Kick-off: planetary geared servo motor

Our packaging and handling customers need a compact rotary drive for indexing tables and belt heads. They now buy a motor and a gearhead separately and lose days matching them. We will supply one in-line unit, 2,000 a year, at a works cost of about 950 euros.

**Output**
- 210 Nm rated at 202 rpm, and 400 Nm peak for starts and stops, in both directions.
- Motor rating 4.75 kW.
- Full torque and speed for 35% of the time, in 40 °C air without a fan.
- 2 kN radial at the middle of the shaft end and 2.5 kN axial either way. Output bearing life 20,000 h.
- Play at the output below 12 arcmin.
- Hold 250 Nm with the power off.

**Room**
- At most 510 mm long over shaft end and connectors, 160 mm wide and 200 mm high, without the cable plugs.
- At most 28 kg.
- Dust and splashing water: IP54.

**What it mates with**
- Machine: 110 mm pilot bore and four M8 screws on a 130 mm circle. The driven hub takes a 25 h7 shaft, 50 mm long, with an 8 × 7 × 45 key. The shaft's shoulder stands 5 mm ahead of the mounting face.
- Customers keep spare bare motors to IEC FF165: 130 mm pilot, four M10 on 165 mm, plain shaft 24 × 50 mm. A fitter must be able to change the motor without opening the greased gears.
- Inverter in the cabinet: 400 V, 10 A rated, 20 A peak. It reads a two-pole resolver and a Pt1000, and gives 24 V, 0.75 A for a brake.
- Cables: one M23 power and one M23 signal plug. Their direction differs between machines.

Please come back with a layout, the making of each piece, and a verdict on every figure above.

# The design

**1. Splitting 210 Nm between motor and gears**

The rated output is 210 Nm × 21.2 rad/s = 4.45 kW. From a 4.75 kW motor, that leaves 6% for gear losses. I choose 16:1, so the motor gives 14 Nm at 3,240 rpm: 14 × 16 × 0.94 = 210 Nm. The peak needs 400 / (16 × 0.94) = 27 Nm.

A single 8:1 stage would be simpler, but it doubles the motor torque and so the 91 mm stack. Stator and rotor have about 9,300 mm² of steel and magnets in section, so 91 mm more adds 6.6 kg, plus 2 kg of copper and housing. Dropping a stage saves about 2.5 kg. The unit would weigh about 31 kg against the 28 kg limit. Two stages win.

**2. One broached ring for both stages**

Both stages have a sun of 36 teeth, planets of 36 and a ring of 108, module 0.8. Each gives 1 + 108/36 = 4. One pull of one broach then cuts the ring for both, which serves the cost aim.

Bearing seats bored straight into this tube would leave a shoulder of about 62 mm in front of teeth with 88.4 mm roots, and the broach couldn't pass. So the tube has an 89 mm seat in front, and a separate housing with the bearings is pressed in.

- The output stage has four planets 25 mm wide. At 400 Nm each pin carries 400 / (4 × 0.0288) = 3.5 kN, and each mesh half of that.
- The input stage has three planets 15 mm wide. Each pin carries 100 / (3 × 0.0288) = 1.2 kN.
- The ring is 42CrMo4 at 30 HRC, hardened before broaching, so no later heat distorts the teeth. Suns and planets are case-hardened 16MnCr5.
- Each tooth is thinned by 0.03 mm. Output play is (0.06 / 28.8) × (1 + 1/4) = 2.6 mrad, or 9 arcmin. Needle play of 0.01 mm adds 1.5. The flanks are left unground, which saves cost.

**3. Planet pins under a reversing load**

An output pin held at one end would bend at 3.47 kN × 13.6 mm = 47 Nm, or 143 MPa, and tilt its needles. A second cheek, the carrier cage, supports the far end. With the load spread over the free 27.2 mm, bending falls to 36 MPa.

Nothing but the press fit keeps these pins from walking out, so they are 0.05 mm over their reamed seats. Shaft and cage are screwed together for reaming and stay a marked pair. The input pins carry a third of the load, so they stand in one disc and have heads.

**4. A 25 mm shaft with 2 kN on it**

Two 32007 X taper bearings sit back to back, with load centres 36 mm apart. The radial load acts 44 mm ahead of the front centre, which puts 2 × (44 + 36) / 36 = 4.4 kN on the front bearing. Taper bearings also take the thrust both ways. A selected spacer under the circlip sets their preload.

The machine fixes the shaft end. At 400 Nm the key sees 32 kN on 3 × 37 mm of flank, or 290 MPa. That is high for a key, so besides the peak-load test, the buyer must be asked for a clamping hub or a thicker shaft; the answer isn't in.

**5. Taking the motor off a closed gearbox**

A sun cut on the motor shaft would save the hub, but each motor change would open the grease and spare motors wouldn't fit. Instead, an input hub carries the sun on its own 6906 bearing, behind a lip seal. A slit ring with one M6 screw clamps the hub's slotted sleeve on the plain motor shaft. The screw is reached through a plugged hole in the adapter's side.

With 15 kN in the screw, the ring's leverage gives about 28 kN on the shaft. At a friction of 0.12, that holds 0.12 × 28 × 24 = 80 Nm, less what bends the sleeve, against a need of 27 Nm.

**6. A motor inside 140 mm**

- Twelve slots and ten poles allow one coil on each tooth, with short winding ends.
- The stack has a 76 mm bore. Magnets 4 mm thick lie under a 0.3 mm wrap, leaving 0.5 mm of free gap.
- The stack is shrunk into an extruded 6063 housing, which is also its heat path. It is 0.25 mm oversize. At 120 °C the housing has outgrown it by 0.14 mm, so 0.11 mm still grips.
- Four M5 tie rods draw both shields onto the housing, so the long extrusion needs no threads.

**7. Brake and resolver at the fast end**

A brake on the output would need 250 Nm. On the motor shaft, 20 Nm holds 20 × 16 = 320 Nm and fits a 100 mm diameter. The resolver sits behind it under the rear cover. Two angled M23 connectors swivel by hand, which keeps the height down and lets each cable leave to the rear, its own side or the front.

**8. Heat and leads**

At full load the losses are 145 W in the winding, 80 W in the iron, 18 W in the brake and 285 W in the gears. At 35% duty the mean is 0.35 × 510 + 18 = 197 W. Case and flange should shed about 270 W at a 60 K rise. At 197 W the case then reaches 40 + 60 × 197 / 270 = 84 °C, which burns a hand. So a yellow 50 mm triangle with the hot-surface sign is glued on top of the motor housing, ahead of the rating label, and the manual calls for a guard where hands can reach the case. Ball bearings, seals and inner plugs are kinds that bear 150 °C.

A ring board joins the coils into a star. Its phase and sensor leads pass through grommets in the rear shield and form a loop, so the rear end can be drawn back 60 mm to reach the plugs. Power and signal leads run apart, and earth has its own screw.

**Making, at 2,000 a year**

- Output shaft: forged, because a bar would need the disc's 83 mm over its whole length; then turned and ground.
- Ring body, bearing housing, carriers, hub, clamp ring, motor shaft and pins: turned, then broached, reamed, milled or ground as each needs.
- Gears: hobbed and case hardened.
- Flange and adapter: turned and milled from 6061.
- Shields: gravity die cast in A356 with 1 mm of stock on machined faces. The die costs less than a pressure die.
- Housing: extruded and bored.
- Stator and rotor sheets: stamped and bonded.
- Rear cover: pressure die cast in A380. End insulators: moulded in PPS-GF40. Ring board: etched from FR4.
- Small pieces: thrust washers stamped from spring steel, thrust buttons turned from bronze, balancing rings laser cut from stainless steel, gasket and rating label die cut.
- Bought: bearings, seals, brake, resolver, connectors, magnets, warning label, fasteners.

**Assembly**

1. Wind the stator, fit its board, and slide it into the housing at 200 °C along a guide pin.
2. Fit the front shield with its bearing, then the tie rods.
3. Build the rotor. Build the rear end on the bench and press it onto the rotor.
4. Guide the rotor in, plug in the leads, close, and tighten the tie nuts. Fit resolver and cover, and glue on both labels.
5. Press both outer bearing rings into their housing, and that into the ring body. Build the output stage and put it in from the rear. Fit front bearing cone, spacer, circlip and flange.
6. Add the input stage and grease, and close with the adapter, which already holds hub and clamp.
7. Push the motor in, tighten the clamp and four M10 screws, and fit the plug.

To change a motor, release its brake with 24 V, turn the output until the clamp screw faces its hole, and reverse step 7. The gears stay shut. Releasing the brake frees a load of up to 250 Nm, and the brake then leaves with the motor. So the manual demands that the load comes off first and that the machine has a lock for 250 Nm on its table or belt, set as soon as the screw faces its hole. The buyer has yet to agree to that lock.

**Check against the brief**

- 210 Nm at 202 rpm, 4.75 kW: not shown. The sum has no margin, so efficiency is to be tested; below 94%, gear friction must fall.
- 400 Nm peak: to be tested. The key sees 290 MPa; tooth and keyway strength have to be worked out. The four M8 flange screws hold 4 × 17 kN × 0.12 × 50 mm = 408 Nm by friction, with one dowel in reserve; 2% on an assumed friction is too little, so dowels must be added. Only 1.5 mm of steel separates their threads from the 89 mm seat, so its stress needs a sum.
- 35% duty: met by estimate, 197 W against 270 W; winding temperature to be tested. Full torque at full speed is not continuous.
- Shaft loads and 20,000 h: not shown. A bearing rated 42.9 kN lasts about 46,000 h at 6.45 kN, but the preload's share is still to be worked out.
- Play: 10.5 arcmin of 12 before the scatter of unground flanks; to be measured, since no sensor sees the output. Above 12, the flanks must be ground.
- Holding: met by the brake's rating, 320 Nm against 250.
- Length, width, height: met, about 458 mm at the worst connector angle, 140 mm and 181 mm, against 510, 160 and 200.
- Mass: met by estimate, 24 to 25 kg against 28.
- IP54: to be tested. The joint between motor and adapter has only its metal faces; if it leaks, it needs sealing compound.
- Machine and spare motor: met as drawn, with pilots of 110 and 130 mm, screws on 130 and 165 mm, and shafts of 25 and 24 × 50 mm.
- Inverter: sensors and brake met, 18 / 24 = 0.75 A. The peak takes about 10 × 27 / 14 = 19.3 of 20 A; to be measured, and the winding changed if it takes more.
- Cables: both M23 plugs fit. Direction is met to the rear, outward and forward; neither connector can point across the other, and whether a machine needs that is to be asked.
- Cost: not costed. Quotes and piece times have to be summed against the 950 euros before any die is ordered. The shared broach, unground flanks and gravity castings serve it.
- Open: shaft and cage can only be replaced as a pair, and the pins rely on a grip that tolerances reduce to 0.021 mm. Their push-out force must be calculated; if it is low, the cage must be staked over them.

design.py (build123d, millimetres) builds the pieces and their assembly, and ends with product, the parts list, where each made piece names the folder of its shop programs. Its other words: bodies: what moves as one, the first standing still; joins: how the copies of a body hold; joints: a tree, each at 0 in the pose drawn; holds_by: the pair that keeps a setting, or hand, or load; couples: gears, screws, belts and cables; cables: drawn only; order: each copy with the way it comes from, and how far; show: about six seconds of the product at work; stands: false if it is held, hung or bolted down; mounted: what a wall, door or bench holds; planet: wheels on a carrier; in_place: wound, tied or threaded where it sits; yearly: how many are made in a year; spec: the ratings, loads, sizes and flows of such a product; drives: what moves each axis; tools: tool points with their payload; tolerances: datums, sizes and fits that matter, by piece. Part 1 of 3:

FILE: design.py
"""Planetary geared servo motor: a 140 frame synchronous motor with brake and resolver on a two-stage 16:1 gearbox.

Round pieces are built about their own z, which points to the rear of the unit; their y points up.
Names that end in _X are stations along the unit, measured from the mounting face of the output flange.
"""
from math import acos, cos, degrees, dist, radians, sin, sqrt, tan

from build123d import *


# ---- Fits
LEAD, EDGE_BREAK = 0.5, 0.3  # lead-in chamfer; chamfer on milled edges that a hand meets
PLAY, FRAME_PLAY = 0.04, 0.07  # a pilot in its bore; the same where both are turned and over 100 across
DOWEL_PLAY = 0.1  # in the loose hole of a dowel that only clocks what a spigot centres
SLIDE = 0.02  # h6 and h7 seats that go together by hand
PRESS = 0.03  # steel in steel
PIN_PRESS = 0.05  # planet pins, which only their grip holds under a reversing load
SEAT, TAPER_SEAT = 0.01, 0.02  # k5 under a ball bearing; m5 and N7 at the taper bearings
KEY_PRESS = 0.02  # P9 keyways
STOCK = 1  # on machined faces of the gravity die castings
DRAFT_OUT, DRAFT_IN = 0.75, 1.6  # degrees, on long walls of the die castings

# ---- Bought parts
OUT_BEARING, HUB_BEARING = (35, 62, 18), (30, 47, 9)  # 32007 X and 6906: bore, outside, width
CUP_W, SPACER = 14, (35.1, 45, 2.5)  # the taper bearing's outer ring; the DIN 988 ring that sets its preload
FRONT_BEARING, REAR_BEARING = (25, 52, 15), (20, 47, 14)  # 6205 and 6204
OUT_SEAL, HUB_SEAL = (35, 52, 7), (30, 47, 7)  # DIN 3760
CLIPS = {35: (33, 1.5, 3.9), 30: (28.6, 1.5, 3.5), 27: (25.6, 1.2, 3.1), 25: (23.9, 1.2, 3),  # DIN 471: groove, thickness, depth of the ring
         47: (49.5, 1.75, 4.4), 52: (55, 2, 4.7)}  # DIN 472
CLIP_PLAY = 0.1
OUT_KEY, BRAKE_KEY, SUN_KEY = (8, 7, 45, 4), (8, 7, 14, 4), (5, 5, 14, 3)  # DIN 6885 A: width, height, length, depth in the shaft
CAP_HEAD = {3: (5.5, 2.5), 4: (7, 3), 5: (8.5, 4), 6: (10, 5), 8: (13, 6), 10: (16, 7)}  # head, key: ISO 4762, and DIN 7984 for M10
CLEAR = {3: 3.4, 4: 4.5, 5: 5.5, 6: 6.6, 8: 9, 10: 11}
PITCH = {3: 0.5, 4: 0.7, 5: 0.8, 6: 1, 8: 1.25, 10: 1.5}
TAP_DRILL = {3: 2.5, 4: 3.3, 5: 4.2, 6: 5, 8: 6.8, 10: 8.5}
SHIELD_RINGS, CORD, CORD_GROOVE = (118, 116), 2, (2.8, 1.55)  # O-rings of the shields: free bores; cord; width and depth of its groove
THIN_CORD, THIN_GROOVE = 1.5, (2.2, 1.15)  # O-rings of flange, adapter and connectors
TIE_WASHER, EARTH_WASHER = (5.1, 10, 1), (4.3, 8, 0.5)  # bore, outside, thickness as fitted

# ---- Gear set: two stages of 1 + 108 / 36 = 4
MODULE, PRESSURE_ANGLE = 0.8, 20
SUN_TEETH, PLANET_TEETH, RING_TEETH = 36, 36, 108
THINNING = 0.03  # off each tooth: 9 arcmin of play at the output
STAGE_RATIO = 1 + RING_TEETH / SUN_TEETH
ORBIT = MODULE * (SUN_TEETH + PLANET_TEETH) / 2
OUT_ANGLES, IN_ANGLES = (0, 90, 180, 270), (90, 210, 330)
OUT_FACE, IN_FACE = 25, 15
IN_SUN_L, IN_SUN_BORE, SUN_KEYWAY, KEYWAY_R, SUN_OVERHANG = 18, 14, 9.3, 0.25, 0.5
SPLINE_D, SPLINE_BORE = 29.4, 27.4  # the output sun's shortened teeth in the first carrier
PLANET_BORE, PIN_D, PIN_SHANK_D, PIN_HEAD_D, PIN_HEAD_T = 19, 15, 13, 21, 2
OUT_PIN_L, PIN_SEAT_L, PIN_LEAD, VENT_D = 43, 9, 0.8, 6  # an output pin, and its vented seat in the shaft's disc
THRUST_WASHER, END_PLAY = (15.1, 25, 1), 0.1
OUT_NEEDLES, IN_NEEDLES = 24, 13  # K 15 x 19 cages
CARRIER_D, OUT_DISC_T, FIRST_DISC_T, STAGE_PITCH = 83, 11, 10, 45
CHEEK_T, POCKET_D, CAGE_PCD, CAGE_SINK_D, CAGE_SINK_L = 7, 32, 66, 11, 8
BUTTON_D, BUTTON_T, BUTTON_STEM_D, BUTTON_STEM_L, BUTTON_PLAY = 12, 1, 8, 4, 0.3
PLANET_Z = THRUST_WASHER[2] + END_PLAY  # from the face of its carrier
SUN_Z = PLANET_Z - SUN_OVERHANG
NOSE_Z = BUTTON_T + BUTTON_PLAY
CHEEK_Z = OUT_FACE + 2 * PLANET_Z
CAGE_L, OUT_SUN_L = CHEEK_Z + CHEEK_T, STAGE_PITCH - NOSE_Z

# ---- Output flange
FLANGE_W, FLANGE_CORNER_D, FLANGE_T = 115, 145, 15
PILOT_D, PILOT_L = 110, 4
MOUNT_PCD, MOUNT_HOLE_D = 130, 8.5
FLANGE_SCREW_PCD, FLANGE_SINK_D, FLANGE_SINK_Z = 100, 14, 9.5
FLANGE_EYE_D, FLANGE_LIP_T = 36, 2.5
FLANGE_DOWEL = (6, 12, 22.5)  # diameter, length, angle

# ---- Ring gear body, and the bearing housing in its front end
BODY_D, BODY_L = 115, 117
RING_TIP_D, RING_ROOT_D = MODULE * (RING_TEETH - 2), MODULE * (RING_TEETH + 2.5)
BODY_SEAT_D, BODY_SEAT_L = 89, 36  # wider than the teeth's roots, so that the broach runs through
BODY_SCREW_PCD, BODY_DOWEL = 103, (5, 12, 45)
FLANGE_TAP_L, BODY_TAP_L = 17, 15
NOSE_SPIGOT_D, NOSE_SPIGOT_L, CUP_RIB_D, CUP_RIB_L = 80, 4, 55, 6  # the housing's spigot for the flange, and its rib between the bearings

# ---- Output shaft
SHAFT_D, SHAFT_L, SHAFT_OUT = 25, 50, 55
SHAFT_FILLET, SHOULDER_D, SHOULDER_L = 1, 44, 2

# ---- Adapter, hub and clamp
FRAME_W, FRAME_CORNER_D = 140, 185
ADAPTER_X, ADAPTER_L = 126.5, 57.5
ADAPTER_ROOM_D, ADAPTER_WALL_T, ADAPTER_RIB_D, ADAPTER_RIB_T = 126, 22, 42, 2
MOTOR_PILOT_D, MOTOR_PILOT_L, MOTOR_PCD = 130, 3.5, 165  # IEC 60072 FF165
MOTOR_SEAT_D = MOTOR_PILOT_D + 0.1  # the motor centres on its shaft in the hub
MOTOR_TAP_L, MOTOR_SINK_D, MOTOR_SINK_L, LOW_HEAD_T = 18, 17, 1, 6
CLAMP_X, CLAMP_OFFSET, ADAPTER_EDGE = 162, 17.5, 0.8
PLUG_D, PLUG_L, PLUG_HEAD_D, PLUG_HEAD_T, PLUG_SINK_D, PLUG_SINK_L = 8, 6, 10, 3, 10.2, 3.8
ADAPTER_RING_D = 90  # an O-ring on the ring gear's end face, inside the screws
CLAMP_D, CLAMP_W, CLAMP_SLIT, CLAMP_SEAT, CLAMP_SINK_D = 52, 14, 2, 8.5, 10.5
BALANCE_D, BALANCE_PCD, BALANCE_ANGLES = 6, 40, (240, 285, 330)  # these holes balance the slit and the screw
SLEEVE_D, SLEEVE_L, HUB_SLOT_W, HUB_SLOT_L = 27, 17, 1.5, 20
HUB_SHOULDER_D = 33  # the adapter's circlip needs 33.5 free inside its lugs
MOTOR_SHAFT_D, MOTOR_SHAFT_L = 24, 50

# ---- Motor frame
SHIELD_T, HOUSING_L, REAR_L, COVER_L = 11, 150, 43, 8
FLUTE_R, EDGE_R = 10, 6
SPIGOT_L, SPIGOT_GROOVE_Z = 7, 2
HOUSING_REAR_D = 123  # the step to this bore is the stack's shoulder
TIE_AT, TIE_L, TIE_HOLE_D, TIE_DEPTH = (36.5, 58), 175, 6, 10  # tie rods of grade 8.8
FRAME_DOWEL, FRAME_DOWEL_AT = (4, 10), (41, -62)
LOCK_PIN, LOCK_X, LOCK_NOTCH, STACK_PLAY = (5, 10), 213, (5.2, 3.5), 0.7  # in the underside: the stack's notch slides along it on the way in
WEB_T, BOSS_D, BOSS_LIP_D, BOSS_LIP_T, FRONT_BEARING_Z = 5, 62, 45, 2.5, 3  # front shield
RIB_W, RIB_H, RIBS, REAR_RIB_W, REAR_RIB_H = 4, 4, 6, 7, 10
REAR_WEB_T, REAR_WALL_T, REAR_BOSS_D, REAR_RING_D, REAR_BEARING_Z = 6, 5.8, 56, 115, 3
WAVE_L, REAR_LIP_D, REAR_LIP_T = 2, 34, 3
WINDOW_R, WINDOW_W, WINDOW_ARC, WINDOW_ANGLES, GROMMET_T = 51, 10, 24, (115, 65), 0.8  # for the leads
EARTH_AT, EARTH_Z, EARTH_FACE_D, LUG_T = (-29, 27), 16, 12, 0.8
PAD_W, PAD_FOOT_W, PAD_H, PAD_EDGE = 87, 96, 2.5, 1.5
COVER_SCREW_AT, COVER_BOSS_D, COVER_SEAT_H, COVER_EDGE_R = (-41, 62), 10, 1, 2
COVER_T, COVER_LIP_W, GASKET_T, GASKET_ROOM, COVER_TAP_L = 3, 1.2, 1, 0.8, 11
LABEL_X, LABEL_L, LABEL_W, LABEL_T, LABEL_R = 309, 68, 29, 0.2, 1.5
WARNING_X, WARNING_SIDE = 235, 50  # the hot-surface sign: the case reaches 84 C

# ---- Stator and rotor: 12 slots, 10 poles
STATOR_D, STATOR_BORE, STACK_X, STACK_L, STACK_SHEET_T = 125, 76, 207.5, 91, 0.35
SHRINK = 0.25  # at 120 C the housing has grown 0.14 more than the stack, and 0.11 still grips
SLOTS, TOOTH_W, SLOT_MOUTH, SLOT_INNER, SLOT_OUTER, SLOT_R = 12, 11, 3, 40, 54, 0.8
LINER_T, LINER_OUT, COIL_GAP = 0.3, 3.4, 0.6
NEEDLE_LANE, WEDGE_T, SEPARATOR_T = 3, 0.8, 1  # the winding needle's way between two coils, which the wedge shuts afterwards
COIL_INNER, COIL_OUTER = SLOT_INNER + LINER_T + WEDGE_T + 0.1, SLOT_OUTER - COIL_GAP
PEG_R, PEG_D, PEG_L, PEG_ANGLES = 56.5, 3, 3, (30, 150, 210, 330)
PEG_PLAY, PEG_TAPER = 0.35, 0.3  # the play takes up the scatter of the insulator's shrinkage
CAP_D, CAP_T, CAP_H, CAP_WALL_D, CAP_WALL_T = 117, 3.5, 11.5, 112, 2
WIRE_D, WIRE_RADII = 0.9, (43, 48.5)  # start and end of each coil
BOARD_D, BOARD_BORE, BOARD_T, WIRE_HOLE_D = 117, 79, 2, 1.2
PHASE_R, PHASE_ANGLE, PHASE_HOLE_D = 55, 110, 2.2
SENSOR_R, SENSOR_ANGLE, SENSOR_HOLE_D, SENSOR_T = 54, 75, 3, 0.9
POLES, MAGNET_T, MAGNET_L, MAGNET_ARC, AIR_GAP, WRAP_T = 10, 4, 30, 31, 0.8, 0.3
CORE_D = STATOR_BORE - 2 * (AIR_GAP + MAGNET_T)
CORE_L, CORE_SHEET_T, CORE_KEY_W, CORE_KEY_H, TAB_PLAY = 90, 0.5, 5, 2, 0.1
CORE_BORE, CORE_HOLE_D, CORE_HOLE_R, NUB_W, NUB_H = 32, 7, 23, 2.4, 1
END_RING_D, END_RING_T, COLLAR_D, COLLAR_T, KNURL_RELIEF = 73, 2.5, 38, 2, (31.2, 1)
STACK_SHEETS, CORE_SHEETS, SEGMENTS = round(STACK_L / STACK_SHEET_T), round(CORE_L / CORE_SHEET_T), CORE_L // MAGNET_L

# ---- Brake and resolver
BRAKE_D, BRAKE_L, BRAKE_HUB_L, BRAKE_RECESS, BRAKE_PCD, BRAKE_ANGLES = 100, 30, 16, 1.5, 76, (90, 210, 330)
BRAKE_SPLINE, BRAKE_DOWEL_AT = (36, 40, 3, 16), (0, -BRAKE_PCD / 2)  # root, tip, width and number of the hub's teeth
RESOLVER_D, RESOLVER_L, RESOLVER_SEAT_L, RESOLVER_BORE, RESOLVER_SCREW_R = 36.8, 16, 11, 12, 21.5  # size 15
RESOLVER_TAP_L, CENTRE_TAP_L = 9, 13
CLEAT_D, CLEAT_T, CLEAT_HEEL = 9, 1.6, 0.5

# ---- M23 connectors
PLUG_X, PLUG_Y, PLUG_AXIS_H, PLUG_REACH = 361, 23, 24.5, 41
BASE_W, BASE_H, BASE_T, BASE_PITCH = 28, 10, 3, 22.6
ELBOW_D, ELBOW_L, NECK_D, MOUTH_D, MOUTH_FLATS = 27, 25, 26, 23, 6
CABLE_HOLE_D, BASE_TAP_L, SWIVEL = 20, 6, (-25, 230)  # each elbow turns until it nears the other

# ---- Keyed, latching plugs inside the motor: poles, pitch, thickness and height of the socket
PHASE_PLUG, SENSOR_PLUG, BRAKE_PLUG, RESOLVER_PLUG = (3, 7.62, 8, 12), (2, 2.5, 5, 8), (2, 3, 6, 10), (6, 2.5, 5, 8)
SOCKET_WALL, SOCKET_FLOOR, GRIP_L = 0.8, 3, 6
SOCKET_R, BRAKE_SOCKET_ANGLE, RESOLVER_SOCKET_ANGLE = 48, 160, 22

# ---- Stations
AXIS_H = FRAME_W / 2
OUT_BEARING_X = (FLANGE_T - NOSE_SPIGOT_L, FLANGE_T - NOSE_SPIGOT_L + OUT_BEARING[2] + CUP_RIB_L)
SHOULDER_X = OUT_BEARING_X[1] + OUT_BEARING[2]
OUT_STAGE_X = SHOULDER_X + SHOULDER_L + OUT_DISC_T
IN_STAGE_X = OUT_STAGE_X + STAGE_PITCH
BODY_END_X = FLANGE_T + BODY_L
HUB_BEARING_X = BODY_END_X + HUB_SEAL[2] + ADAPTER_RIB_T
MOTOR_X = ADAPTER_X + ADAPTER_L
MOTOR_TIP_X = MOTOR_X - MOTOR_SHAFT_L
HOUSING_X = MOTOR_X + SHIELD_T
REAR_X = HOUSING_X + HOUSING_L
COVER_X = REAR_X + REAR_L
STACK_END_X = STACK_X + STACK_L
CORE_X = STACK_X + (STACK_L - CORE_L) / 2
BRAKE_HUB_X = REAR_X + BRAKE_RECESS - BRAKE_L
REAR_LIP_Z = REAR_BEARING_Z + REAR_BEARING[2] + WAVE_L
RESOLVER_Z = REAR_LIP_Z + REAR_LIP_T
RESOLVER_TOP_Z = RESOLVER_Z + RESOLVER_SEAT_L - CLEAT_HEEL
PAD_Y = FRAME_W / 2 + PAD_H
PLUG_Z = PLUG_X - REAR_X
UP, DOWN = (Align.CENTER, Align.CENTER, Align.MIN), (Align.CENTER, Align.CENTER, Align.MAX)


# ======== Sketches that several pieces share
def polar(r, angle):
    return r * cos(radians(angle)), r * sin(radians(angle))


def circle_of(pcd, angles=(0, 90, 180, 270)):
    return [polar(pcd / 2, a) for a in angles]


def pinwheel(x, y):
    return [(x, y), (-y, x), (-x, -y), (y, -x)]


def slope(length, angle):
    return length * tan(radians(angle))


def corners(section):
    """Points (radius, z) of a half section that is given by corners (diameter, z) and (diameter, z, chamfer)."""
    points, out = [(c[0] / 2, c[1]) for c in section], []
    for k, (corner, p) in enumerate(zip(section, points)):
        beside = (points[k - 1], points[(k + 1) % len(points)])
        out += [tuple(a + (b - a) * corner[2] / dist(p, q) for a, b in zip(p, q)) for q in beside] if len(corner) == 3 else [p]
    return out


def rounded(points):
    """A face from corners (x, y) and (x, y, radius)."""
    with BuildSketch(mode=Mode.PRIVATE) as face:
        with BuildLine():
            Polyline(*[p[:2] for p in points], close=True)
        make_face()
        for x, y, radius in (p for p in points if len(p) == 3):
            fillet(face.vertices().sort_by_distance((x, y, 0))[0], radius)
    return face.sketch


def turned(section):
    """The half section of a turned piece, ready to revolve about z."""
    return Plane.XZ * rounded(corners(section))


def moulded(section):
    """The same for a cast or forged shape, whose third numbers are radii."""
    return Plane.XZ * rounded([(c[0] / 2, *c[1:]) for c in section])


def ring_section(bore, outside, length, lead=0.3):
    return [(bore, 0, lead), (outside, 0, lead), (outside, length, lead), (bore, length, lead)]


def groove(d, z, floor, width):
    """Corners of a groove in diameter d that starts at z; a negative width runs toward -z."""
    return [(d, z), (floor, z), (floor, z + width), (d, z + width)]


def clip_groove(size):
    return CLIPS[size][0], CLIPS[size][1] + CLIP_PLAY


def hole_section(d, depth, lead=0.0, point=True):
    """A blind hole from z = 0 downward, with its lead-in and the drill's point."""
    mouth = [(d + 2 * lead, 0), (d, -lead)] if lead else [(d, 0)]
    return [(0, 0), *mouth, (d, -depth), (0, -depth - point * slope(d / 2, 20))]


def tapped_section(size, length, point=True):
    """A tapped blind hole; the drill goes two pitches deeper than the tap."""
    core, depth = TAP_DRILL[size], length + 2 * PITCH[size]
    return [(0, 0), (size, 0), (size, -length), (core, -length), (core, -depth), (0, -depth - point * slope(core / 2, 20))]


def cutter(section):
    with BuildPart(mode=Mode.PRIVATE) as tool:
        revolve(turned(section), Axis.Z)
    return tool.part


def tube(bore, outside, length):
    with BuildPart(mode=Mode.PRIVATE) as ring:
        Cylinder(outside / 2, length, align=UP)
        Hole(bore / 2)
    return ring.part


def from_front(z, places):
    return [Location((x, y, z), (180, 0, 0)) for x, y in places]


def from_rear(z, places):
    return [Location((x, y, z)) for x, y in places]


def square(width, corner_d):
    with BuildSketch(mode=Mode.PRIVATE) as face:
        Rectangle(width, width)
        Circle(corner_d / 2, mode=Mode.INTERSECT)
    return face.sketch


def fluted_corners(inset=0.0, edge_r=EDGE_R):
    """The motor's outline: a square whose corners are fluted round the flange screws."""
    side, wall = FRAME_W / 2 - inset, polar(MOTOR_PCD / 2, 45)[0] - FLUTE_R - inset
    quarter = [(side, wall, edge_r), (wall, wall, FLUTE_R + inset), (wall, side, edge_r)]
    return [(*pinwheel(x, y)[k], r) for k in range(4) for x, y, r in quarter]


def fluted(z, inset=0.0, edge_r=EDGE_R):
    return Plane.XY.offset(z) * rounded(fluted_corners(inset, edge_r))


def flank(teeth, radius, thinning):
    """Half the angle of an involute tooth at that radius."""
    pitch_r, involute = MODULE * teeth / 2, lambda a: tan(a) - a
    base_r = pitch_r * cos(radians(PRESSURE_ANGLE))
    return 90 / teeth + degrees(involute(radians(PRESSURE_ANGLE)) - involute(acos(base_r / radius)) - thinning / 2 / pitch_r)


def toothed(teeth, root_r, foot_r, tip_r, thinning):
    """A spur gear with a tooth on +x, whose flanks run from foot_r to tip_r."""
    radii, pitch = (foot_r, (foot_r + tip_r) / 2, tip_r), 360 / teeth
    side = lambda middle, way: [polar(r, middle + way * flank(teeth, r, thinning)) for r in radii]
    with BuildSketch(mode=Mode.PRIVATE) as face:
        with BuildLine():
            for middle in (k * pitch for k in range(teeth)):
                rising, falling = side(middle, -1), side(middle, 1)
                ThreePointArc(*rising)
                ThreePointArc(rising[-1], polar(tip_r, middle), falling[-1])
                ThreePointArc(*falling[::-1])
                ThreePointArc(falling[0], polar(root_r, middle + pitch / 2), side(middle + pitch, -1)[0])
        make_face()
    return face.sketch


def pinion(teeth, tip_d=None):
    pitch_r = MODULE * teeth / 2
    return toothed(teeth, pitch_r - 1.25 * MODULE, pitch_r - 0.9 * MODULE, tip_d / 2 if tip_d else pitch_r + MODULE, THINNING)


def keyway(key, shaft_d, z, tight=KEY_PRESS):
    """The outline of a key on the floor of its pocket, on the +x side of a shaft."""
    width, _, length, depth = key
    with BuildSketch(Plane.YZ.offset(shaft_d / 2 - depth), mode=Mode.PRIVATE) as face:
        with Locations((0, z)):
            SlotOverall(length, width - tight, rotation=90)
    return face.sketch


# ======== Gearbox
FLANGE_RECESS_Z, FLANGE_GROOVE_D = FLANGE_T - NOSE_SPIGOT_L - 0.2, NOSE_SPIGOT_D + 2 * THIN_GROOVE[0]
FLANGE = [(FLANGE_EYE_D, -PILOT_L, 0.3), (PILOT_D - SLIDE, -PILOT_L, LEAD), (PILOT_D - SLIDE, 0), (FLANGE_CORNER_D, 0),
          (FLANGE_CORNER_D, FLANGE_T), (FLANGE_GROOVE_D, FLANGE_T), (FLANGE_GROOVE_D, FLANGE_T - THIN_GROOVE[1]),
          (NOSE_SPIGOT_D, FLANGE_T - THIN_GROOVE[1], 0.3), (NOSE_SPIGOT_D, FLANGE_RECESS_Z),
          (OUT_SEAL[1], FLANGE_RECESS_Z, 1), (OUT_SEAL[1], FLANGE_LIP_T - PILOT_L), (FLANGE_EYE_D, FLANGE_LIP_T - PILOT_L)]
MOUNT_HOLES, FLANGE_SCREWS = circle_of(MOUNT_PCD, (45, 135, 225, 315)), circle_of(FLANGE_SCREW_PCD)
FLANGE_DOWELS, BODY_DOWELS = circle_of(FLANGE_SCREW_PCD, FLANGE_DOWEL[2:]), circle_of(BODY_SCREW_PCD, BODY_DOWEL[2:])
BODY_SCREWS, MOTOR_SCREWS = circle_of(BODY_SCREW_PCD), circle_of(MOTOR_PCD, (45, 135, 225, 315))


def dowel_hole(dowel, play=0):
    return hole_section(dowel[0] + play, dowel[1] / 2 + 1.5, 0.3)


def outline_edges(part, *levels):
    """The outer edges of a square flange's faces at those heights."""
    faces = [part.faces().filter_by(Plane.XY).filter_by_position(Axis.Z, z - 0.1, z + 0.1) for z in levels]
    return [edge for level in faces for edge in level.sort_by(SortBy.AREA)[-1].outer_wire().edges()]


def make_output_flange():
    with BuildPart() as flange:
        revolve(turned(FLANGE), Axis.Z)
        Box(FLANGE_W, FLANGE_W, 4 * FLANGE_T, mode=Mode.INTERSECT)
        chamfer(outline_edges(flange, 0, FLANGE_T), EDGE_BREAK)
        with Locations(*MOUNT_HOLES):
            Hole(MOUNT_HOLE_D / 2)
        with Locations(*from_front(-PILOT_L, FLANGE_SCREWS)):
            add(cutter(hole_section(FLANGE_SINK_D, PILOT_L + FLANGE_SINK_Z, EDGE_BREAK, point=False)), mode=Mode.SUBTRACT)
            Hole(CLEAR[8] / 2)
        with Locations(*from_rear(FLANGE_T, FLANGE_DOWELS)):
            add(cutter(dowel_hole(FLANGE_DOWEL)), mode=Mode.SUBTRACT)
    return flange.part


BODY = [(BODY_SEAT_D, 0, LEAD), (BODY_D - PLAY, 0, 0.3), (BODY_D - PLAY, BODY_L, LEAD), (RING_TIP_D, BODY_L, 1),
        (RING_TIP_D, BODY_SEAT_L), (BODY_SEAT_D, BODY_SEAT_L)]
CUP_RIB_Z, CUP_SEAT_D = OUT_BEARING[2] - NOSE_SPIGOT_L, OUT_BEARING[1] - TAPER_SEAT
BEARING_HOUSING = [(CUP_SEAT_D, -NOSE_SPIGOT_L, LEAD), (NOSE_SPIGOT_D - PLAY, -NOSE_SPIGOT_L, LEAD), (NOSE_SPIGOT_D - PLAY, 0),
                   (BODY_SEAT_D + PRESS, 0, 0.3), (BODY_SEAT_D + PRESS, BODY_SEAT_L, LEAD), (CUP_SEAT_D, BODY_SEAT_L, LEAD),
                   *groove(CUP_SEAT_D, CUP_RIB_Z + CUP_RIB_L, CUP_RIB_D, -CUP_RIB_L)]


def make_bearing_housing():
    """Pressed in against the ends of the ring's teeth, and shut in by the flange."""
    with BuildPart() as housing:
        revolve(turned(BEARING_HOUSING), Axis.Z)
    return housing.part


def make_ring_gear_body():
    with BuildPart() as body:
        revolve(turned(BODY), Axis.Z)
        gaps = toothed(RING_TEETH, RING_TIP_D / 2 - 0.2, RING_TIP_D / 2 - 0.2, RING_ROOT_D / 2, -THINNING)
        extrude(Plane.XY.offset(BODY_SEAT_L) * gaps.rotate(Axis.Z, 180 / RING_TEETH), BODY_L - BODY_SEAT_L, dir=(0, 0, 1), mode=Mode.SUBTRACT)
        with Locations(*from_front(0, FLANGE_SCREWS)):
            add(cutter(tapped_section(8, FLANGE_TAP_L)), mode=Mode.SUBTRACT)
        with Locations(*from_front(0, FLANGE_DOWELS)):
            add(cutter(dowel_hole(FLANGE_DOWEL)), mode=Mode.SUBTRACT)
        with Locations(*from_rear(BODY_L, BODY_SCREWS)):
            add(cutter(tapped_section(6, BODY_TAP_L)), mode=Mode.SUBTRACT)
        with Locations(*from_rear(BODY_L, BODY_DOWELS)):
            add(cutter(dowel_hole(BODY_DOWEL)), mode=Mode.SUBTRACT)
    return body.part


# The output shaft, its cage and the first carrier have their origin on the face from which the planet pins stand.
OUT_TIP_Z = -SHAFT_OUT - OUT_STAGE_X
OUT_COLLAR_Z, OUT_KEY_Z = OUT_TIP_Z + SHAFT_L, OUT_TIP_Z + SHAFT_L / 2
OUT_CLIP_Z = OUT_BEARING_X[0] - SPACER[2] - OUT_STAGE_X
OUT_JOURNAL_D, OUT_TRACK_D = OUT_BEARING[0] + TAPER_SEAT, OUT_SEAL[0] - PLAY
OUT_GROOVE = clip_groove(OUT_BEARING[0])
OUTPUT_SHAFT = [(0, OUT_TIP_Z), (SHAFT_D - SEAT, OUT_TIP_Z, 1), (SHAFT_D - SEAT, OUT_COLLAR_Z),  # 25 h7 x 50
                (OUT_TRACK_D, OUT_COLLAR_Z, LEAD), *groove(OUT_TRACK_D, OUT_CLIP_Z - OUT_GROOVE[1], *OUT_GROOVE)[:3],
                (OUT_JOURNAL_D, OUT_CLIP_Z), (OUT_JOURNAL_D, -OUT_DISC_T - SHOULDER_L), (SHOULDER_D, -OUT_DISC_T - SHOULDER_L),
                (SHOULDER_D, -OUT_DISC_T), (CARRIER_D, -OUT_DISC_T, LEAD), (CARRIER_D, 0, LEAD), (0, 0)]
OUT_PINS, IN_PINS = circle_of(2 * ORBIT, OUT_ANGLES), circle_of(2 * ORBIT, IN_ANGLES)
CAGE_SCREWS = circle_of(CAGE_PCD, [a + 180 / len(OUT_ANGLES) for a in OUT_ANGLES])
CAGE = ring_section(POCKET_D, CARRIER_D, CAGE_L, LEAD)
FIRST_CARRIER = [(SPLINE_BORE, -FIRST_DISC_T, 0.3), (CARRIER_D, -FIRST_DISC_T, LEAD), (CARRIER_D, 0, LEAD), (SPLINE_BORE, 0, 0.3)]


def make_output_shaft():
    with BuildPart() as shaft:
        revolve(turned(OUTPUT_SHAFT), Axis.Z)
        fillet(shaft.edges().filter_by_position(Axis.Z, OUT_COLLAR_Z - 0.1, OUT_COLLAR_Z + 0.1).filter_by(GeomType.CIRCLE).sort_by(SortBy.RADIUS)[0], SHAFT_FILLET)
        with Locations(*OUT_PINS):
            add(cutter(hole_section(PIN_D, PIN_SEAT_L, 0.3, point=False)), mode=Mode.SUBTRACT)
            Hole(VENT_D / 2)
        with Locations(*CAGE_SCREWS):
            Hole(3)  # M6
        add(cutter(hole_section(BUTTON_STEM_D, BUTTON_STEM_L + 1.5, 0.3)), mode=Mode.SUBTRACT)
        extrude(keyway(OUT_KEY, SHAFT_D, OUT_KEY_Z), OUT_KEY[1], mode=Mode.SUBTRACT)
    return shaft.part


def make_carrier_cage():
    """The output carrier's second cheek, on four posts that stand between the planets"""
    with BuildPart() as cage:
        revolve(turned(CAGE), Axis.Z)
        with BuildSketch():  # each planet's window runs straight out, so that the posts end blunt
            with PolarLocations(ORBIT + POCKET_D / 2, len(OUT_PINS)):
                SlotCenterToCenter(POCKET_D, POCKET_D)
        extrude(amount=CHEEK_Z, mode=Mode.SUBTRACT)
        with Locations(*from_front(CHEEK_Z, OUT_PINS), *from_rear(CAGE_L, OUT_PINS)):  # the reamer goes through these into the shaft's disc
            CounterSinkHole(PIN_D / 2, PIN_D / 2 + 0.3, CHEEK_T, counter_sink_angle=90)
        with Locations(*from_rear(CAGE_L, CAGE_SCREWS)):
            CounterBoreHole(CLEAR[6] / 2, CAGE_SINK_D / 2, CAGE_SINK_L)
    return cage.part


def make_first_carrier():
    with BuildPart() as carrier:
        revolve(turned(FIRST_CARRIER), Axis.Z)
        extrude(pinion(SUN_TEETH, SPLINE_D), FIRST_DISC_T, dir=(0, 0, -1), mode=Mode.SUBTRACT)
        with Locations(*IN_PINS):
            CounterSinkHole(PIN_SHANK_D / 2, PIN_SHANK_D / 2 + 0.3, counter_sink_angle=90)
    return carrier.part


def gear_blank(teeth, bore, width):
    tip_d = MODULE * (teeth + 2)
    return [(bore, 0, LEAD), (tip_d, 0, 0.3), (tip_d, width, 0.3), (bore, width, LEAD)]


SUN_TIP_D, SPLINE_Z = MODULE * (SUN_TEETH + 2), OUT_SUN_L - FIRST_DISC_T
OUTPUT_PLANET, INPUT_PLANET = gear_blank(PLANET_TEETH, PLANET_BORE, OUT_FACE), gear_blank(PLANET_TEETH, PLANET_BORE, IN_FACE)
INPUT_SUN = gear_blank(SUN_TEETH, IN_SUN_BORE, IN_SUN_L)
OUTPUT_SUN = [(BUTTON_STEM_D, 0), (SUN_TIP_D, 0, 0.3), (SUN_TIP_D, SPLINE_Z), (SPLINE_D + PRESS, SPLINE_Z),
              (SPLINE_D + PRESS, OUT_SUN_L, LEAD), (BUTTON_STEM_D, OUT_SUN_L, 0.3)]
SUN_KEYWAY_CORNERS = [(0, -SUN_KEY[0] / 2), (SUN_KEYWAY, -SUN_KEY[0] / 2, KEYWAY_R), (SUN_KEYWAY, SUN_KEY[0] / 2, KEYWAY_R), (0, SUN_KEY[0] / 2)]


def spur_gear(teeth, blank):
    with BuildPart(mode=Mode.PRIVATE) as gear:
        extrude(pinion(teeth, MODULE * (teeth + 2.2)), blank[-1][1], dir=(0, 0, 1))
        revolve(turned(blank), Axis.Z, mode=Mode.INTERSECT)
    return gear.part


def make_output_planet():
    return spur_gear(PLANET_TEETH, OUTPUT_PLANET)


def make_input_planet():
    return spur_gear(PLANET_TEETH, INPUT_PLANET)


def make_output_sun():
    """Its own teeth, with their tips ground back, are the spline that is pressed into the first carrier."""
    return spur_gear(SUN_TEETH, OUTPUT_SUN)


def make_input_sun():
    with BuildPart() as sun:
        add(spur_gear(SUN_TEETH, INPUT_SUN))
        extrude(rounded(SUN_KEYWAY_CORNERS), IN_SUN_L, dir=(0, 0, 1), mode=Mode.SUBTRACT)
    return sun.part


RACE_D, PIN_SEAT_D, SHANK_D = PIN_D - SEAT, PIN_D + PIN_PRESS, PIN_SHANK_D + PIN_PRESS
OUT_PIN_Z, IN_PIN_Z = (-PIN_SEAT_L, OUT_PIN_L - PIN_SEAT_L), (LEAD - FIRST_DISC_T, IN_FACE + 2 * PLANET_Z)
OUTPUT_PIN = [(0, OUT_PIN_Z[0]), (PIN_SEAT_D, OUT_PIN_Z[0], PIN_LEAD), *groove(PIN_SEAT_D, 0, RACE_D, CHEEK_Z), (PIN_SEAT_D, OUT_PIN_Z[1], PIN_LEAD), (0, OUT_PIN_Z[1])]
INPUT_PIN = [(0, IN_PIN_Z[0]), (SHANK_D, IN_PIN_Z[0], LEAD), (SHANK_D, 0), (RACE_D, 0), (RACE_D, IN_PIN_Z[1]), (PIN_HEAD_D, IN_PIN_Z[1]),
             (PIN_HEAD_D, IN_PIN_Z[1] + PIN_HEAD_T, LEAD), (0, IN_PIN_Z[1] + PIN_HEAD_T)]
BUTTON = [(0, -BUTTON_STEM_L), (BUTTON_STEM_D + PRESS, -BUTTON_STEM_L, LEAD), (BUTTON_STEM_D + PRESS, 0), (BUTTON_D, 0),
          (BUTTON_D, BUTTON_T, 0.3), (0, BUTTON_T)]


def make_output_pin():
    """Pressed into both cheeks, down to the floor of its seat in the shaft's disc."""
    with BuildPart() as pin:
        revolve(turned(OUTPUT_PIN), Axis.Z)
    return pin.part


def make_input_pin():
    with BuildPart() as pin:
        revolve(turned(INPUT_PIN), Axis.Z)
    return pin.part


def make_thrust_washer():
    return tube(*THRUST_WASHER)


def make_thrust_button():
    with BuildPart() as button:
        revolve(turned(BUTTON), Axis.Z)
    return button.part


# The hub has its origin on the front face of its bearing.
HUB_TIP_Z = IN_STAGE_X + NOSE_Z - HUB_BEARING_X
HUB_SUN_Z = IN_STAGE_X + SUN_Z + IN_SUN_L - HUB_BEARING_X
HUB_KEY_Z = (HUB_TIP_Z + HUB_SUN_Z) / 2
SLEEVE_Z = CLAMP_X - CLAMP_W / 2 - HUB_BEARING_X
HUB_END_Z, HUB_FLOOR_Z = SLEEVE_Z + SLEEVE_L, MOTOR_TIP_X - 1 - HUB_BEARING_X
HUB_JOURNAL_D, HUB_TRACK_D, HUB_GROOVE = HUB_BEARING[0] + SEAT, HUB_SEAL[0] - PLAY, clip_groove(HUB_BEARING[0])
NOSE_D = IN_SUN_BORE + SEAT  # k5: the key carries the torque, and the fit only centres the sun
SLEEVE_GROOVE = (SLEEVE_Z + CLAMP_W + CLIP_PLAY, *clip_groove(SLEEVE_D))  # its circlip keeps the loosened clamp under the access hole
HUB = [(0, HUB_TIP_Z), (NOSE_D, HUB_TIP_Z, LEAD), (NOSE_D, HUB_SUN_Z), (HUB_TRACK_D, HUB_SUN_Z, 1),
       *groove(HUB_TRACK_D, -HUB_GROOVE[1], *HUB_GROOVE)[:3], (HUB_JOURNAL_D, 0), (HUB_JOURNAL_D, HUB_BEARING[2]),
       (HUB_SHOULDER_D, HUB_BEARING[2], 0.3), (HUB_SHOULDER_D, SLEEVE_Z, 0.3), (SLEEVE_D - PLAY, SLEEVE_Z),
       *groove(SLEEVE_D - PLAY, *SLEEVE_GROOVE), (SLEEVE_D - PLAY, HUB_END_Z, LEAD),
       (MOTOR_SHAFT_D + SLIDE, HUB_END_Z, LEAD), (MOTOR_SHAFT_D + SLIDE, HUB_FLOOR_Z), (0, HUB_FLOOR_Z)]


def make_input_hub():
    with BuildPart() as hub:
        revolve(turned(HUB), Axis.Z)
        extrude(keyway(SUN_KEY, IN_SUN_BORE, HUB_KEY_Z), SUN_KEY[1], mode=Mode.SUBTRACT)
        with Locations((0, 0, HUB_END_Z)):
            Box(HUB_SLOT_W, 2 * HUB_SHOULDER_D, HUB_SLOT_L, align=DOWN, mode=Mode.SUBTRACT)
            Box(2 * HUB_SHOULDER_D, HUB_SLOT_W, HUB_SLOT_L, align=DOWN, mode=Mode.SUBTRACT)
    return hub.part


CLAMP, BALANCE_HOLES = ring_section(SLEEVE_D, CLAMP_D, CLAMP_W, LEAD), circle_of(BALANCE_PCD, BALANCE_ANGLES)


def make_clamp_ring():
    with BuildPart() as clamp:
        revolve(turned(CLAMP), Axis.Z)
        Box(CLAMP_SLIT, CLAMP_D, CLAMP_W, align=(Align.CENTER, Align.MIN, Align.MIN), mode=Mode.SUBTRACT)
        with Locations(Location((0, CLAMP_OFFSET, CLAMP_W / 2), (0, -90, 0))):
            Cylinder(3, CLAMP_D, align=DOWN, mode=Mode.SUBTRACT)  # M6
            Cylinder(CLEAR[6] / 2, CLAMP_D, align=UP, mode=Mode.SUBTRACT)
            with Locations((0, 0, CLAMP_SEAT)):
                Cylinder(CLAMP_SINK_D / 2, CLAMP_D, align=UP, mode=Mode.SUBTRACT)
        with Locations(*BALANCE_HOLES):
            Hole(BALANCE_D / 2)
    return clamp.part


RECESS_L = BODY_END_X - ADAPTER_X
ADAPTER_FLOOR_Z = RECESS_L + ADAPTER_WALL_T
ADAPTER_BEARING_Z = HUB_BEARING_X - ADAPTER_X
ADAPTER_CLIP_Z = ADAPTER_BEARING_Z + HUB_BEARING[2]
ADAPTER_PILOT_Z = ADAPTER_L - MOTOR_PILOT_L - 1
ADAPTER = [(BODY_D, 0, LEAD), (FRAME_CORNER_D, 0), (FRAME_CORNER_D, ADAPTER_L), (MOTOR_SEAT_D, ADAPTER_L, LEAD),
           (MOTOR_SEAT_D, ADAPTER_PILOT_Z), (ADAPTER_ROOM_D, ADAPTER_PILOT_Z), (ADAPTER_ROOM_D, ADAPTER_FLOOR_Z),
           (HUB_BEARING[1], ADAPTER_FLOOR_Z, LEAD), *groove(HUB_BEARING[1], ADAPTER_CLIP_Z, *clip_groove(HUB_BEARING[1]))[::-1],
           *groove(HUB_BEARING[1], ADAPTER_BEARING_Z, ADAPTER_RIB_D, -ADAPTER_RIB_T), (HUB_SEAL[1], RECESS_L, LEAD), (BODY_D, RECESS_L)]
ADAPTER_GROOVE = (ADAPTER_RING_D + THIN_CORD - THIN_GROOVE[0], ADAPTER_RING_D + THIN_CORD + THIN_GROOVE[0])  # its inner and outer diameter


def make_adapter():
    with BuildPart() as adapter:
        revolve(turned(ADAPTER), Axis.Z)
        Box(FRAME_W, FRAME_W, ADAPTER_L, align=UP, mode=Mode.INTERSECT)
        chamfer(outline_edges(adapter, 0), EDGE_BREAK)
        chamfer(outline_edges(adapter, ADAPTER_L), ADAPTER_EDGE)
        with Locations((0, 0, RECESS_L)):
            add(tube(*ADAPTER_GROOVE, THIN_GROOVE[1]), mode=Mode.SUBTRACT)
        with Locations(*BODY_SCREWS):
            Hole(CLEAR[6] / 2)
        with Locations(*from_front(RECESS_L, BODY_DOWELS)):
            add(cutter(dowel_hole(BODY_DOWEL)), mode=Mode.SUBTRACT)
        with Locations(*from_rear(ADAPTER_L, MOTOR_SCREWS)):
            add(cutter(tapped_section(10, MOTOR_TAP_L)), mode=Mode.SUBTRACT)
        with Locations(Location((0, CLAMP_OFFSET, CLAMP_X - ADAPTER_X), (0, -90, 0))):  # the key's way to the clamp screw
            Cylinder(PLUG_D / 2, FRAME_W, align=UP, mode=Mode.SUBTRACT)
            with Locations((0, 0, FRAME_W / 2 - PLUG_SINK_L)):  # the plug's collar seats here
                Cylinder(PLUG_SINK_D / 2, FRAME_W, align=UP, mode=Mode.SUBTRACT)
    return adapter.part


# ======== Motor frame
TIES, COVER_SCREWS, BRAKE_SCREWS = pinwheel(*TIE_AT), pinwheel(*COVER_SCREW_AT), circle_of(BRAKE_PCD, BRAKE_ANGLES)
FRONT_SEAT_Z = FRONT_BEARING_Z + FRONT_BEARING[2]
FRONT_BOSS_Z = (-2, FRONT_SEAT_Z + BOSS_LIP_T)
FRONT_END_Z = STACK_X - STACK_PLAY - MOTOR_X  # the spigot shuts the stack in against the housing's shoulder
FRONT_RING_D = CAP_D + 0.5
FRONT_GROOVE = (SHIELD_T + 2 * SPIGOT_GROOVE_Z, STATOR_D - 2 * CORD_GROOVE[1], CORD_GROOVE[0])
FRONT_CLIP_GROOVE = clip_groove(FRONT_BEARING[1])
# What the lathe leaves of the front shield
FRONT_SHIELD = [(FRONT_BEARING[1], FRONT_BOSS_Z[0], LEAD), (BOSS_D + 6, FRONT_BOSS_Z[0]), (BOSS_D + 6, -MOTOR_PILOT_L),
                (MOTOR_PILOT_D - SEAT, -MOTOR_PILOT_L, LEAD), (MOTOR_PILOT_D - SEAT, 0), (FRAME_CORNER_D + 2, 0), (FRAME_CORNER_D + 2, SHIELD_T),
                (STATOR_D - FRAME_PLAY, SHIELD_T), *groove(STATOR_D - FRAME_PLAY, *FRONT_GROOVE), (STATOR_D - FRAME_PLAY, FRONT_END_Z, LEAD),
                (BOSS_D + 6, FRONT_END_Z), (BOSS_D + 6, FRONT_BOSS_Z[1] + 1), (BOSS_LIP_D, FRONT_BOSS_Z[1] + 1), (BOSS_LIP_D, FRONT_SEAT_Z),
                (FRONT_BEARING[1], FRONT_SEAT_Z), *groove(FRONT_BEARING[1], FRONT_BEARING_Z, FRONT_CLIP_GROOVE[0], -FRONT_CLIP_GROOVE[1])]


def front_shield_casting():
    front, rear, pilot, end = -STOCK, SHIELD_T + STOCK, -MOTOR_PILOT_L - STOCK, FRONT_END_Z + STOCK
    seat_d, taper = FRONT_BEARING[1] - 2 * STOCK, 2 * slope(rear - front, 2)
    with BuildPart() as casting:
        loft([Plane.XY.offset(z) * square(FRAME_W + more, FRAME_CORNER_D + more) for z, more in ((front, 2 * STOCK + taper), (rear, 2 * STOCK))])
        Hole(STATOR_D / 2 - 1)
        revolve(moulded([(seat_d, FRONT_BOSS_Z[0]), (BOSS_D, FRONT_BOSS_Z[0], 0.8), (BOSS_D + 2, 0, 1.5), (MOTOR_PILOT_D - 9, 0, 1.5),
                         (MOTOR_PILOT_D - 8, pilot), (MOTOR_PILOT_D + 2 * STOCK, pilot), (MOTOR_PILOT_D + 2 * STOCK + 0.4, front),
                         (STATOR_D + 2 * STOCK + 1, rear), (STATOR_D + 2 * STOCK, end), (FRONT_RING_D + 1, end),
                         (FRONT_RING_D - 0.5, WEB_T, 2), (BOSS_D + 1.4, WEB_T, 2), (BOSS_D, FRONT_BOSS_Z[1], 1),
                         (BOSS_LIP_D - 2 * STOCK - 0.3, FRONT_BOSS_Z[1]), (BOSS_LIP_D - 2 * STOCK, FRONT_SEAT_Z - STOCK),
                         (seat_d - 1.3, FRONT_SEAT_Z - STOCK, 0.8)]), Axis.Z)
        with BuildSketch(Plane.XY.offset(WEB_T)):
            with PolarLocations((BOSS_D + FRONT_RING_D) / 4, RIBS):
                Rectangle((FRONT_RING_D - BOSS_D) / 2 + 2, RIB_W)
        extrude(amount=RIB_H, taper=5)
        with Locations(*from_rear(front, MOTOR_SCREWS)):  # cored for the drill
            Cone(CLEAR[10] / 2 - STOCK - 0.7, CLEAR[10] / 2 - STOCK, rear - front, align=UP, mode=Mode.SUBTRACT)
    return casting.part


def make_front_shield():
    with BuildPart() as shield:
        add(front_shield_casting())
        revolve(turned(FRONT_SHIELD), Axis.Z, mode=Mode.INTERSECT)
        extrude(square(FRAME_W, FRAME_CORNER_D), 2 * FRONT_END_Z, both=True, mode=Mode.INTERSECT)
        chamfer(outline_edges(shield, 0, SHIELD_T), EDGE_BREAK)
        with Locations(*from_rear(SHIELD_T, MOTOR_SCREWS)):
            CounterBoreHole(CLEAR[10] / 2, MOTOR_SINK_D / 2, MOTOR_SINK_L)
        with Locations(*TIES):
            Hole(2.5)  # M5
        with Locations(*from_rear(SHIELD_T, [FRAME_DOWEL_AT])):
            add(cutter(dowel_hole(FRAME_DOWEL, DOWEL_PLAY)), mode=Mode.SUBTRACT)
    return shield.part


HOUSING_STEP_Z = STACK_END_X - HOUSING_X
HOUSING = [(STATOR_D + 1.2, 0), (FRAME_CORNER_D, 0), (FRAME_CORNER_D, HOUSING_L), (HOUSING_REAR_D + 1.2, HOUSING_L),
           (HOUSING_REAR_D, HOUSING_L - 1.6), (HOUSING_REAR_D, HOUSING_STEP_Z), (STATOR_D, HOUSING_STEP_Z), (STATOR_D, 1.6)]


def make_motor_housing():
    with BuildPart() as housing:
        extrude(fluted(0), HOUSING_L, dir=(0, 0, 1))
        revolve(turned(HOUSING), Axis.Z, mode=Mode.INTERSECT)
        with Locations(*TIES):
            Hole(TIE_HOLE_D / 2)
        with Locations(*from_front(0, [FRAME_DOWEL_AT]), *from_rear(HOUSING_L, [FRAME_DOWEL_AT])):
            add(cutter(dowel_hole(FRAME_DOWEL)), mode=Mode.SUBTRACT)
        with Locations(Location((0, 0, LOCK_X - HOUSING_X), (90, 0, 0))):
            Cylinder(LOCK_PIN[0] / 2, FRAME_W, align=UP, mode=Mode.SUBTRACT)
    return housing.part


REAR_GROOVE = (-SPIGOT_GROOVE_Z, HOUSING_REAR_D - 2 * CORD_GROOVE[1], -CORD_GROOVE[0])
RESOLVER_SEAT_D = RESOLVER_D + PLAY
RESOLVER_SCREWS = circle_of(2 * RESOLVER_SCREW_R, (0, 180))
RIM_OUT = slope(REAR_L + STOCK, DRAFT_OUT)  # how far the rim's edges lie inside the housing's outline
RIM_IN = REAR_WALL_T - slope(REAR_L - REAR_WEB_T, DRAFT_IN)
BASE_SCREWS = [(side * PLUG_Y + x, PLUG_Z + z) for side in (-1, 1) for x, z in pinwheel(BASE_PITCH / 2, BASE_PITCH / 2)]
# What the lathe leaves of the rear shield
REAR_SHIELD = [(REAR_RING_D, -SPIGOT_L), (HOUSING_REAR_D - FRAME_PLAY, -SPIGOT_L, LEAD), *groove(HOUSING_REAR_D - FRAME_PLAY, *REAR_GROOVE)[::-1],
               (HOUSING_REAR_D - FRAME_PLAY, 0), (FRAME_CORNER_D, 0), (FRAME_CORNER_D, REAR_L), (BRAKE_PCD, REAR_L), (BRAKE_PCD, RESOLVER_TOP_Z),
               (RESOLVER_SEAT_D, RESOLVER_TOP_Z, LEAD), (RESOLVER_SEAT_D, RESOLVER_Z), (REAR_LIP_D, RESOLVER_Z), (REAR_LIP_D, REAR_LIP_Z),
               (REAR_BEARING[1] + SLIDE, REAR_LIP_Z), (REAR_BEARING[1] + SLIDE, BRAKE_RECESS, LEAD), (BRAKE_D + FRAME_PLAY, BRAKE_RECESS),
               (BRAKE_D + FRAME_PLAY, 0, 0.3), (REAR_RING_D, 0)]


def pad_outline(z):
    """The pad's flanks slope down and blend into the rounded edges of the flutes."""
    inset = slope(z + STOCK, DRAFT_OUT)
    foot, side, top = PAD_FOOT_W / 2 - inset, PAD_W / 2 - inset, PAD_Y + STOCK + RIM_OUT - inset
    return Plane.XY.offset(z) * rounded([(-foot, PAD_Y - 7), (foot, PAD_Y - 7), (side, top, 2.5), (-side, top, 2.5)])

def window(z, angle, width):
    with BuildSketch(Plane.XY.offset(z), mode=Mode.PRIVATE) as face:
        SlotArc(Edge.make_circle(WINDOW_R, start_angle=angle - WINDOW_ARC / 2, end_angle=angle + WINDOW_ARC / 2), width)
    return face.sketch


def rear_shield_casting():
    front, rear, spigot, top = -STOCK, REAR_L + STOCK, -SPIGOT_L - STOCK, RESOLVER_TOP_Z + STOCK
    seat_d, recess = REAR_BEARING[1] - 2 * STOCK, BRAKE_RECESS - STOCK
    with BuildPart() as casting:
        loft([fluted(front), fluted(rear, slope(rear - front, DRAFT_OUT), EDGE_R - slope(rear - front, DRAFT_OUT))])
        loft([pad_outline(front), pad_outline(rear)])
        loft([fluted(REAR_WEB_T, REAR_WALL_T, 2), fluted(rear, RIM_IN, 2 + REAR_WALL_T - RIM_IN)], mode=Mode.SUBTRACT)
        with Locations(*from_rear(REAR_WEB_T, COVER_SCREWS)):
            Cone(COVER_BOSS_D / 2 + 1, COVER_BOSS_D / 2, rear - REAR_WEB_T, align=UP)
        with Locations(*from_rear(REAR_WEB_T, [EARTH_AT])):
            Cone(5, 4.5, EARTH_Z + STOCK - REAR_WEB_T, align=UP)
        revolve(moulded([(0, front), (BRAKE_D - 2 * STOCK, front), (BRAKE_D - 2 * STOCK - 0.4, recess), (seat_d - 3, recess),
                         (seat_d - 3, REAR_WEB_T), (0, REAR_WEB_T)]), Axis.Z, mode=Mode.SUBTRACT)
        revolve(moulded([(REAR_RING_D - 2 * STOCK - 0.6, front), (REAR_RING_D - 2 * STOCK, spigot), (HOUSING_REAR_D + 2 * STOCK, spigot),
                         (HOUSING_REAR_D + 2 * STOCK + 0.5, front)]), Axis.Z)
        revolve(moulded([(0, REAR_WEB_T), (REAR_BOSS_D + 8, REAR_WEB_T), (REAR_BOSS_D + 1, REAR_WEB_T + 0.5, 2), (REAR_BOSS_D, RESOLVER_Z, 2),
                         (RESOLVER_D + 9, RESOLVER_Z + 1, 1.5), (RESOLVER_D + 8, top), (0, top)]), Axis.Z)
        with Locations(*from_rear(RESOLVER_Z, RESOLVER_SCREWS)):
            Cone(4.5, 4, top - RESOLVER_Z, align=UP)
        with BuildSketch(Plane.XY.offset(REAR_WEB_T)):
            with PolarLocations((REAR_BOSS_D / 2 + AXIS_H - REAR_WALL_T) / 2, 3, start_angle=180, angular_range=270):
                Rectangle(AXIS_H - REAR_WALL_T - REAR_BOSS_D / 2 + 4, REAR_RIB_W)
        extrude(amount=REAR_RIB_H, taper=3.5)
        revolve(moulded([(0, recess), (seat_d, recess), (seat_d - 1.3, REAR_LIP_Z - STOCK, 0.8), (REAR_LIP_D - 2 * STOCK, REAR_LIP_Z - STOCK),
                         (REAR_LIP_D - 2 * STOCK - 0.4, RESOLVER_Z + STOCK), (RESOLVER_D - 2 * STOCK - 1.2, RESOLVER_Z + STOCK),
                         (RESOLVER_D - 2 * STOCK, top), (0, top)]), Axis.Z, mode=Mode.SUBTRACT)
        for angle in WINDOW_ANGLES:
            loft([window(front, angle, WINDOW_W), window(REAR_WEB_T, angle, WINDOW_W - 1)], mode=Mode.SUBTRACT)
    return casting.part


def make_rear_shield():
    with BuildPart() as shield:
        add(rear_shield_casting())
        revolve(turned(REAR_SHIELD), Axis.Z, mode=Mode.INTERSECT)
        with BuildSketch(Plane.YZ):  # the connectors' pad is milled flat and its front edge chamfered
            Polygon((PAD_Y - PAD_EDGE, 0), (PAD_Y + 2, 0), (PAD_Y + 2, REAR_L), (PAD_Y, REAR_L), (PAD_Y, PAD_EDGE), align=None)
        extrude(amount=PAD_W, both=True, mode=Mode.SUBTRACT)
        with Locations(*[Location((side * PLUG_Y, PAD_Y, PLUG_Z), (-90, 0, 0)) for side in (-1, 1)]):
            add(cutter(hole_section(CABLE_HOLE_D, 11, point=False)), mode=Mode.SUBTRACT)
        with Locations(*[Location((x, PAD_Y, z), (-90, 0, 0)) for x, z in BASE_SCREWS]):
            add(cutter(tapped_section(3, BASE_TAP_L, point=False)), mode=Mode.SUBTRACT)
        with Locations(*TIES, *BRAKE_SCREWS):
            Hole(CLEAR[5] / 2)
        with Locations(*from_rear(REAR_L, COVER_SCREWS)):
            add(cutter(tapped_section(5, COVER_TAP_L)), mode=Mode.SUBTRACT)
        with Locations(*from_rear(RESOLVER_TOP_Z, RESOLVER_SCREWS)):
            add(cutter(tapped_section(3, RESOLVER_TAP_L)), mode=Mode.SUBTRACT)
        with Locations(*from_rear(EARTH_Z, [EARTH_AT])):  # faced bright for the earth lug
            Cylinder(EARTH_FACE_D / 2, 2 * STOCK, align=UP, mode=Mode.SUBTRACT)
            add(cutter(tapped_section(4, RESOLVER_TAP_L)), mode=Mode.SUBTRACT)
        with Locations(*from_front(0, [FRAME_DOWEL_AT])):
            add(cutter(dowel_hole(FRAME_DOWEL, DOWEL_PLAY)), mode=Mode.SUBTRACT)
        with Locations(*from_front(BRAKE_RECESS, [BRAKE_DOWEL_AT])):
            add(cutter(dowel_hole(FRAME_DOWEL)), mode=Mode.SUBTRACT)
    return shield.part


def make_rear_cover():
    lip, back = RIM_OUT + COVER_LIP_W, RIM_OUT + slope(COVER_L, 2)
    with BuildPart() as cover:
        loft([fluted(0, RIM_OUT, EDGE_R - RIM_OUT), fluted(COVER_L, back, EDGE_R - back)])
        fillet(cover.edges().group_by(Axis.Z)[-1], COVER_EDGE_R)
        loft([fluted(0, RIM_IN, 3), fluted(COVER_L - COVER_T, RIM_IN + 0.4, 2.6)], mode=Mode.SUBTRACT)
        with Locations(*COVER_SCREWS):
            Cone(COVER_BOSS_D / 2, COVER_BOSS_D / 2 + 0.4, COVER_L - COVER_T, align=UP)
        with Locations(*from_rear(COVER_L - 1, COVER_SCREWS)):
            Cone(COVER_BOSS_D / 2, COVER_BOSS_D / 2 - 0.3, COVER_SEAT_H + 1, align=UP)
        loft([fluted(0, lip, EDGE_R - lip), fluted(GASKET_ROOM, lip + 0.1, EDGE_R - lip - 0.1)], mode=Mode.SUBTRACT)
        with BuildSketch(Plane.XY.offset(COVER_L - COVER_T)):  # four tongues centre it in the shield
            with PolarLocations(AXIS_H - RIM_IN - 1.2, 4):
                Rectangle(2.4, 30)
        extrude(amount=COVER_T - COVER_L - 3, taper=3)
        with Locations(*COVER_SCREWS):
            Cone(CLEAR[5] / 2 + 0.5, CLEAR[5] / 2, COVER_L + COVER_SEAT_H, align=UP, mode=Mode.SUBTRACT)
    return cover.part


GASKET_OUTSIDE = fluted_corners(RIM_OUT + COVER_LIP_W + 0.3, EDGE_R - RIM_OUT - COVER_LIP_W - 0.3)


def gasket_opening():
    """Corners of the gasket's opening, which is cut back round each cover screw."""
    plain, points = fluted_corners(RIM_IN - 0.2, 3), []
    side, wall = plain[0][:2]
    eye_x, eye_y = -COVER_SCREW_AT[0] - COVER_BOSS_D / 2, COVER_SCREW_AT[1] - COVER_BOSS_D / 2
    quarter = [(side, eye_x, 1), (eye_y, eye_x, 4), (eye_y, wall), (wall, wall, eye_y - wall - 0.1), (wall, side, 3)]
    for k in range(4):
        points += [(*pinwheel(*c[:2])[k], *c[2:]) for c in quarter]
    return points


def make_cover_gasket():
    with BuildPart() as gasket:
        with BuildSketch():
            add(rounded(GASKET_OUTSIDE))
            add(rounded(gasket_opening()), mode=Mode.SUBTRACT)
            with Locations(*COVER_SCREWS):
                Circle(CLEAR[5] / 2, mode=Mode.SUBTRACT)
        extrude(amount=GASKET_T)
    return gasket.part


def make_rating_label():
    with BuildPart() as label:
        with BuildSketch():
            RectangleRounded(LABEL_L, LABEL_W, LABEL_R)
        extrude(amount=LABEL_T)
    return label.part


# ======== Stator
HALF_SLOT = 180 / SLOTS
TOOTH_ANGLES = [2 * HALF_SLOT * k for k in range(SLOTS)]
PEGS = circle_of(2 * PEG_R, PEG_ANGLES)
WIRE_ENDS = [polar(r, a) for a in TOOTH_ANGLES for r in WIRE_RADII]


def aside(r, angle, across):
    """The point at that radius and angle, moved at right angles to its radius."""
    return tuple(a + b for a, b in zip(polar(r, angle), polar(across, angle + 90)))
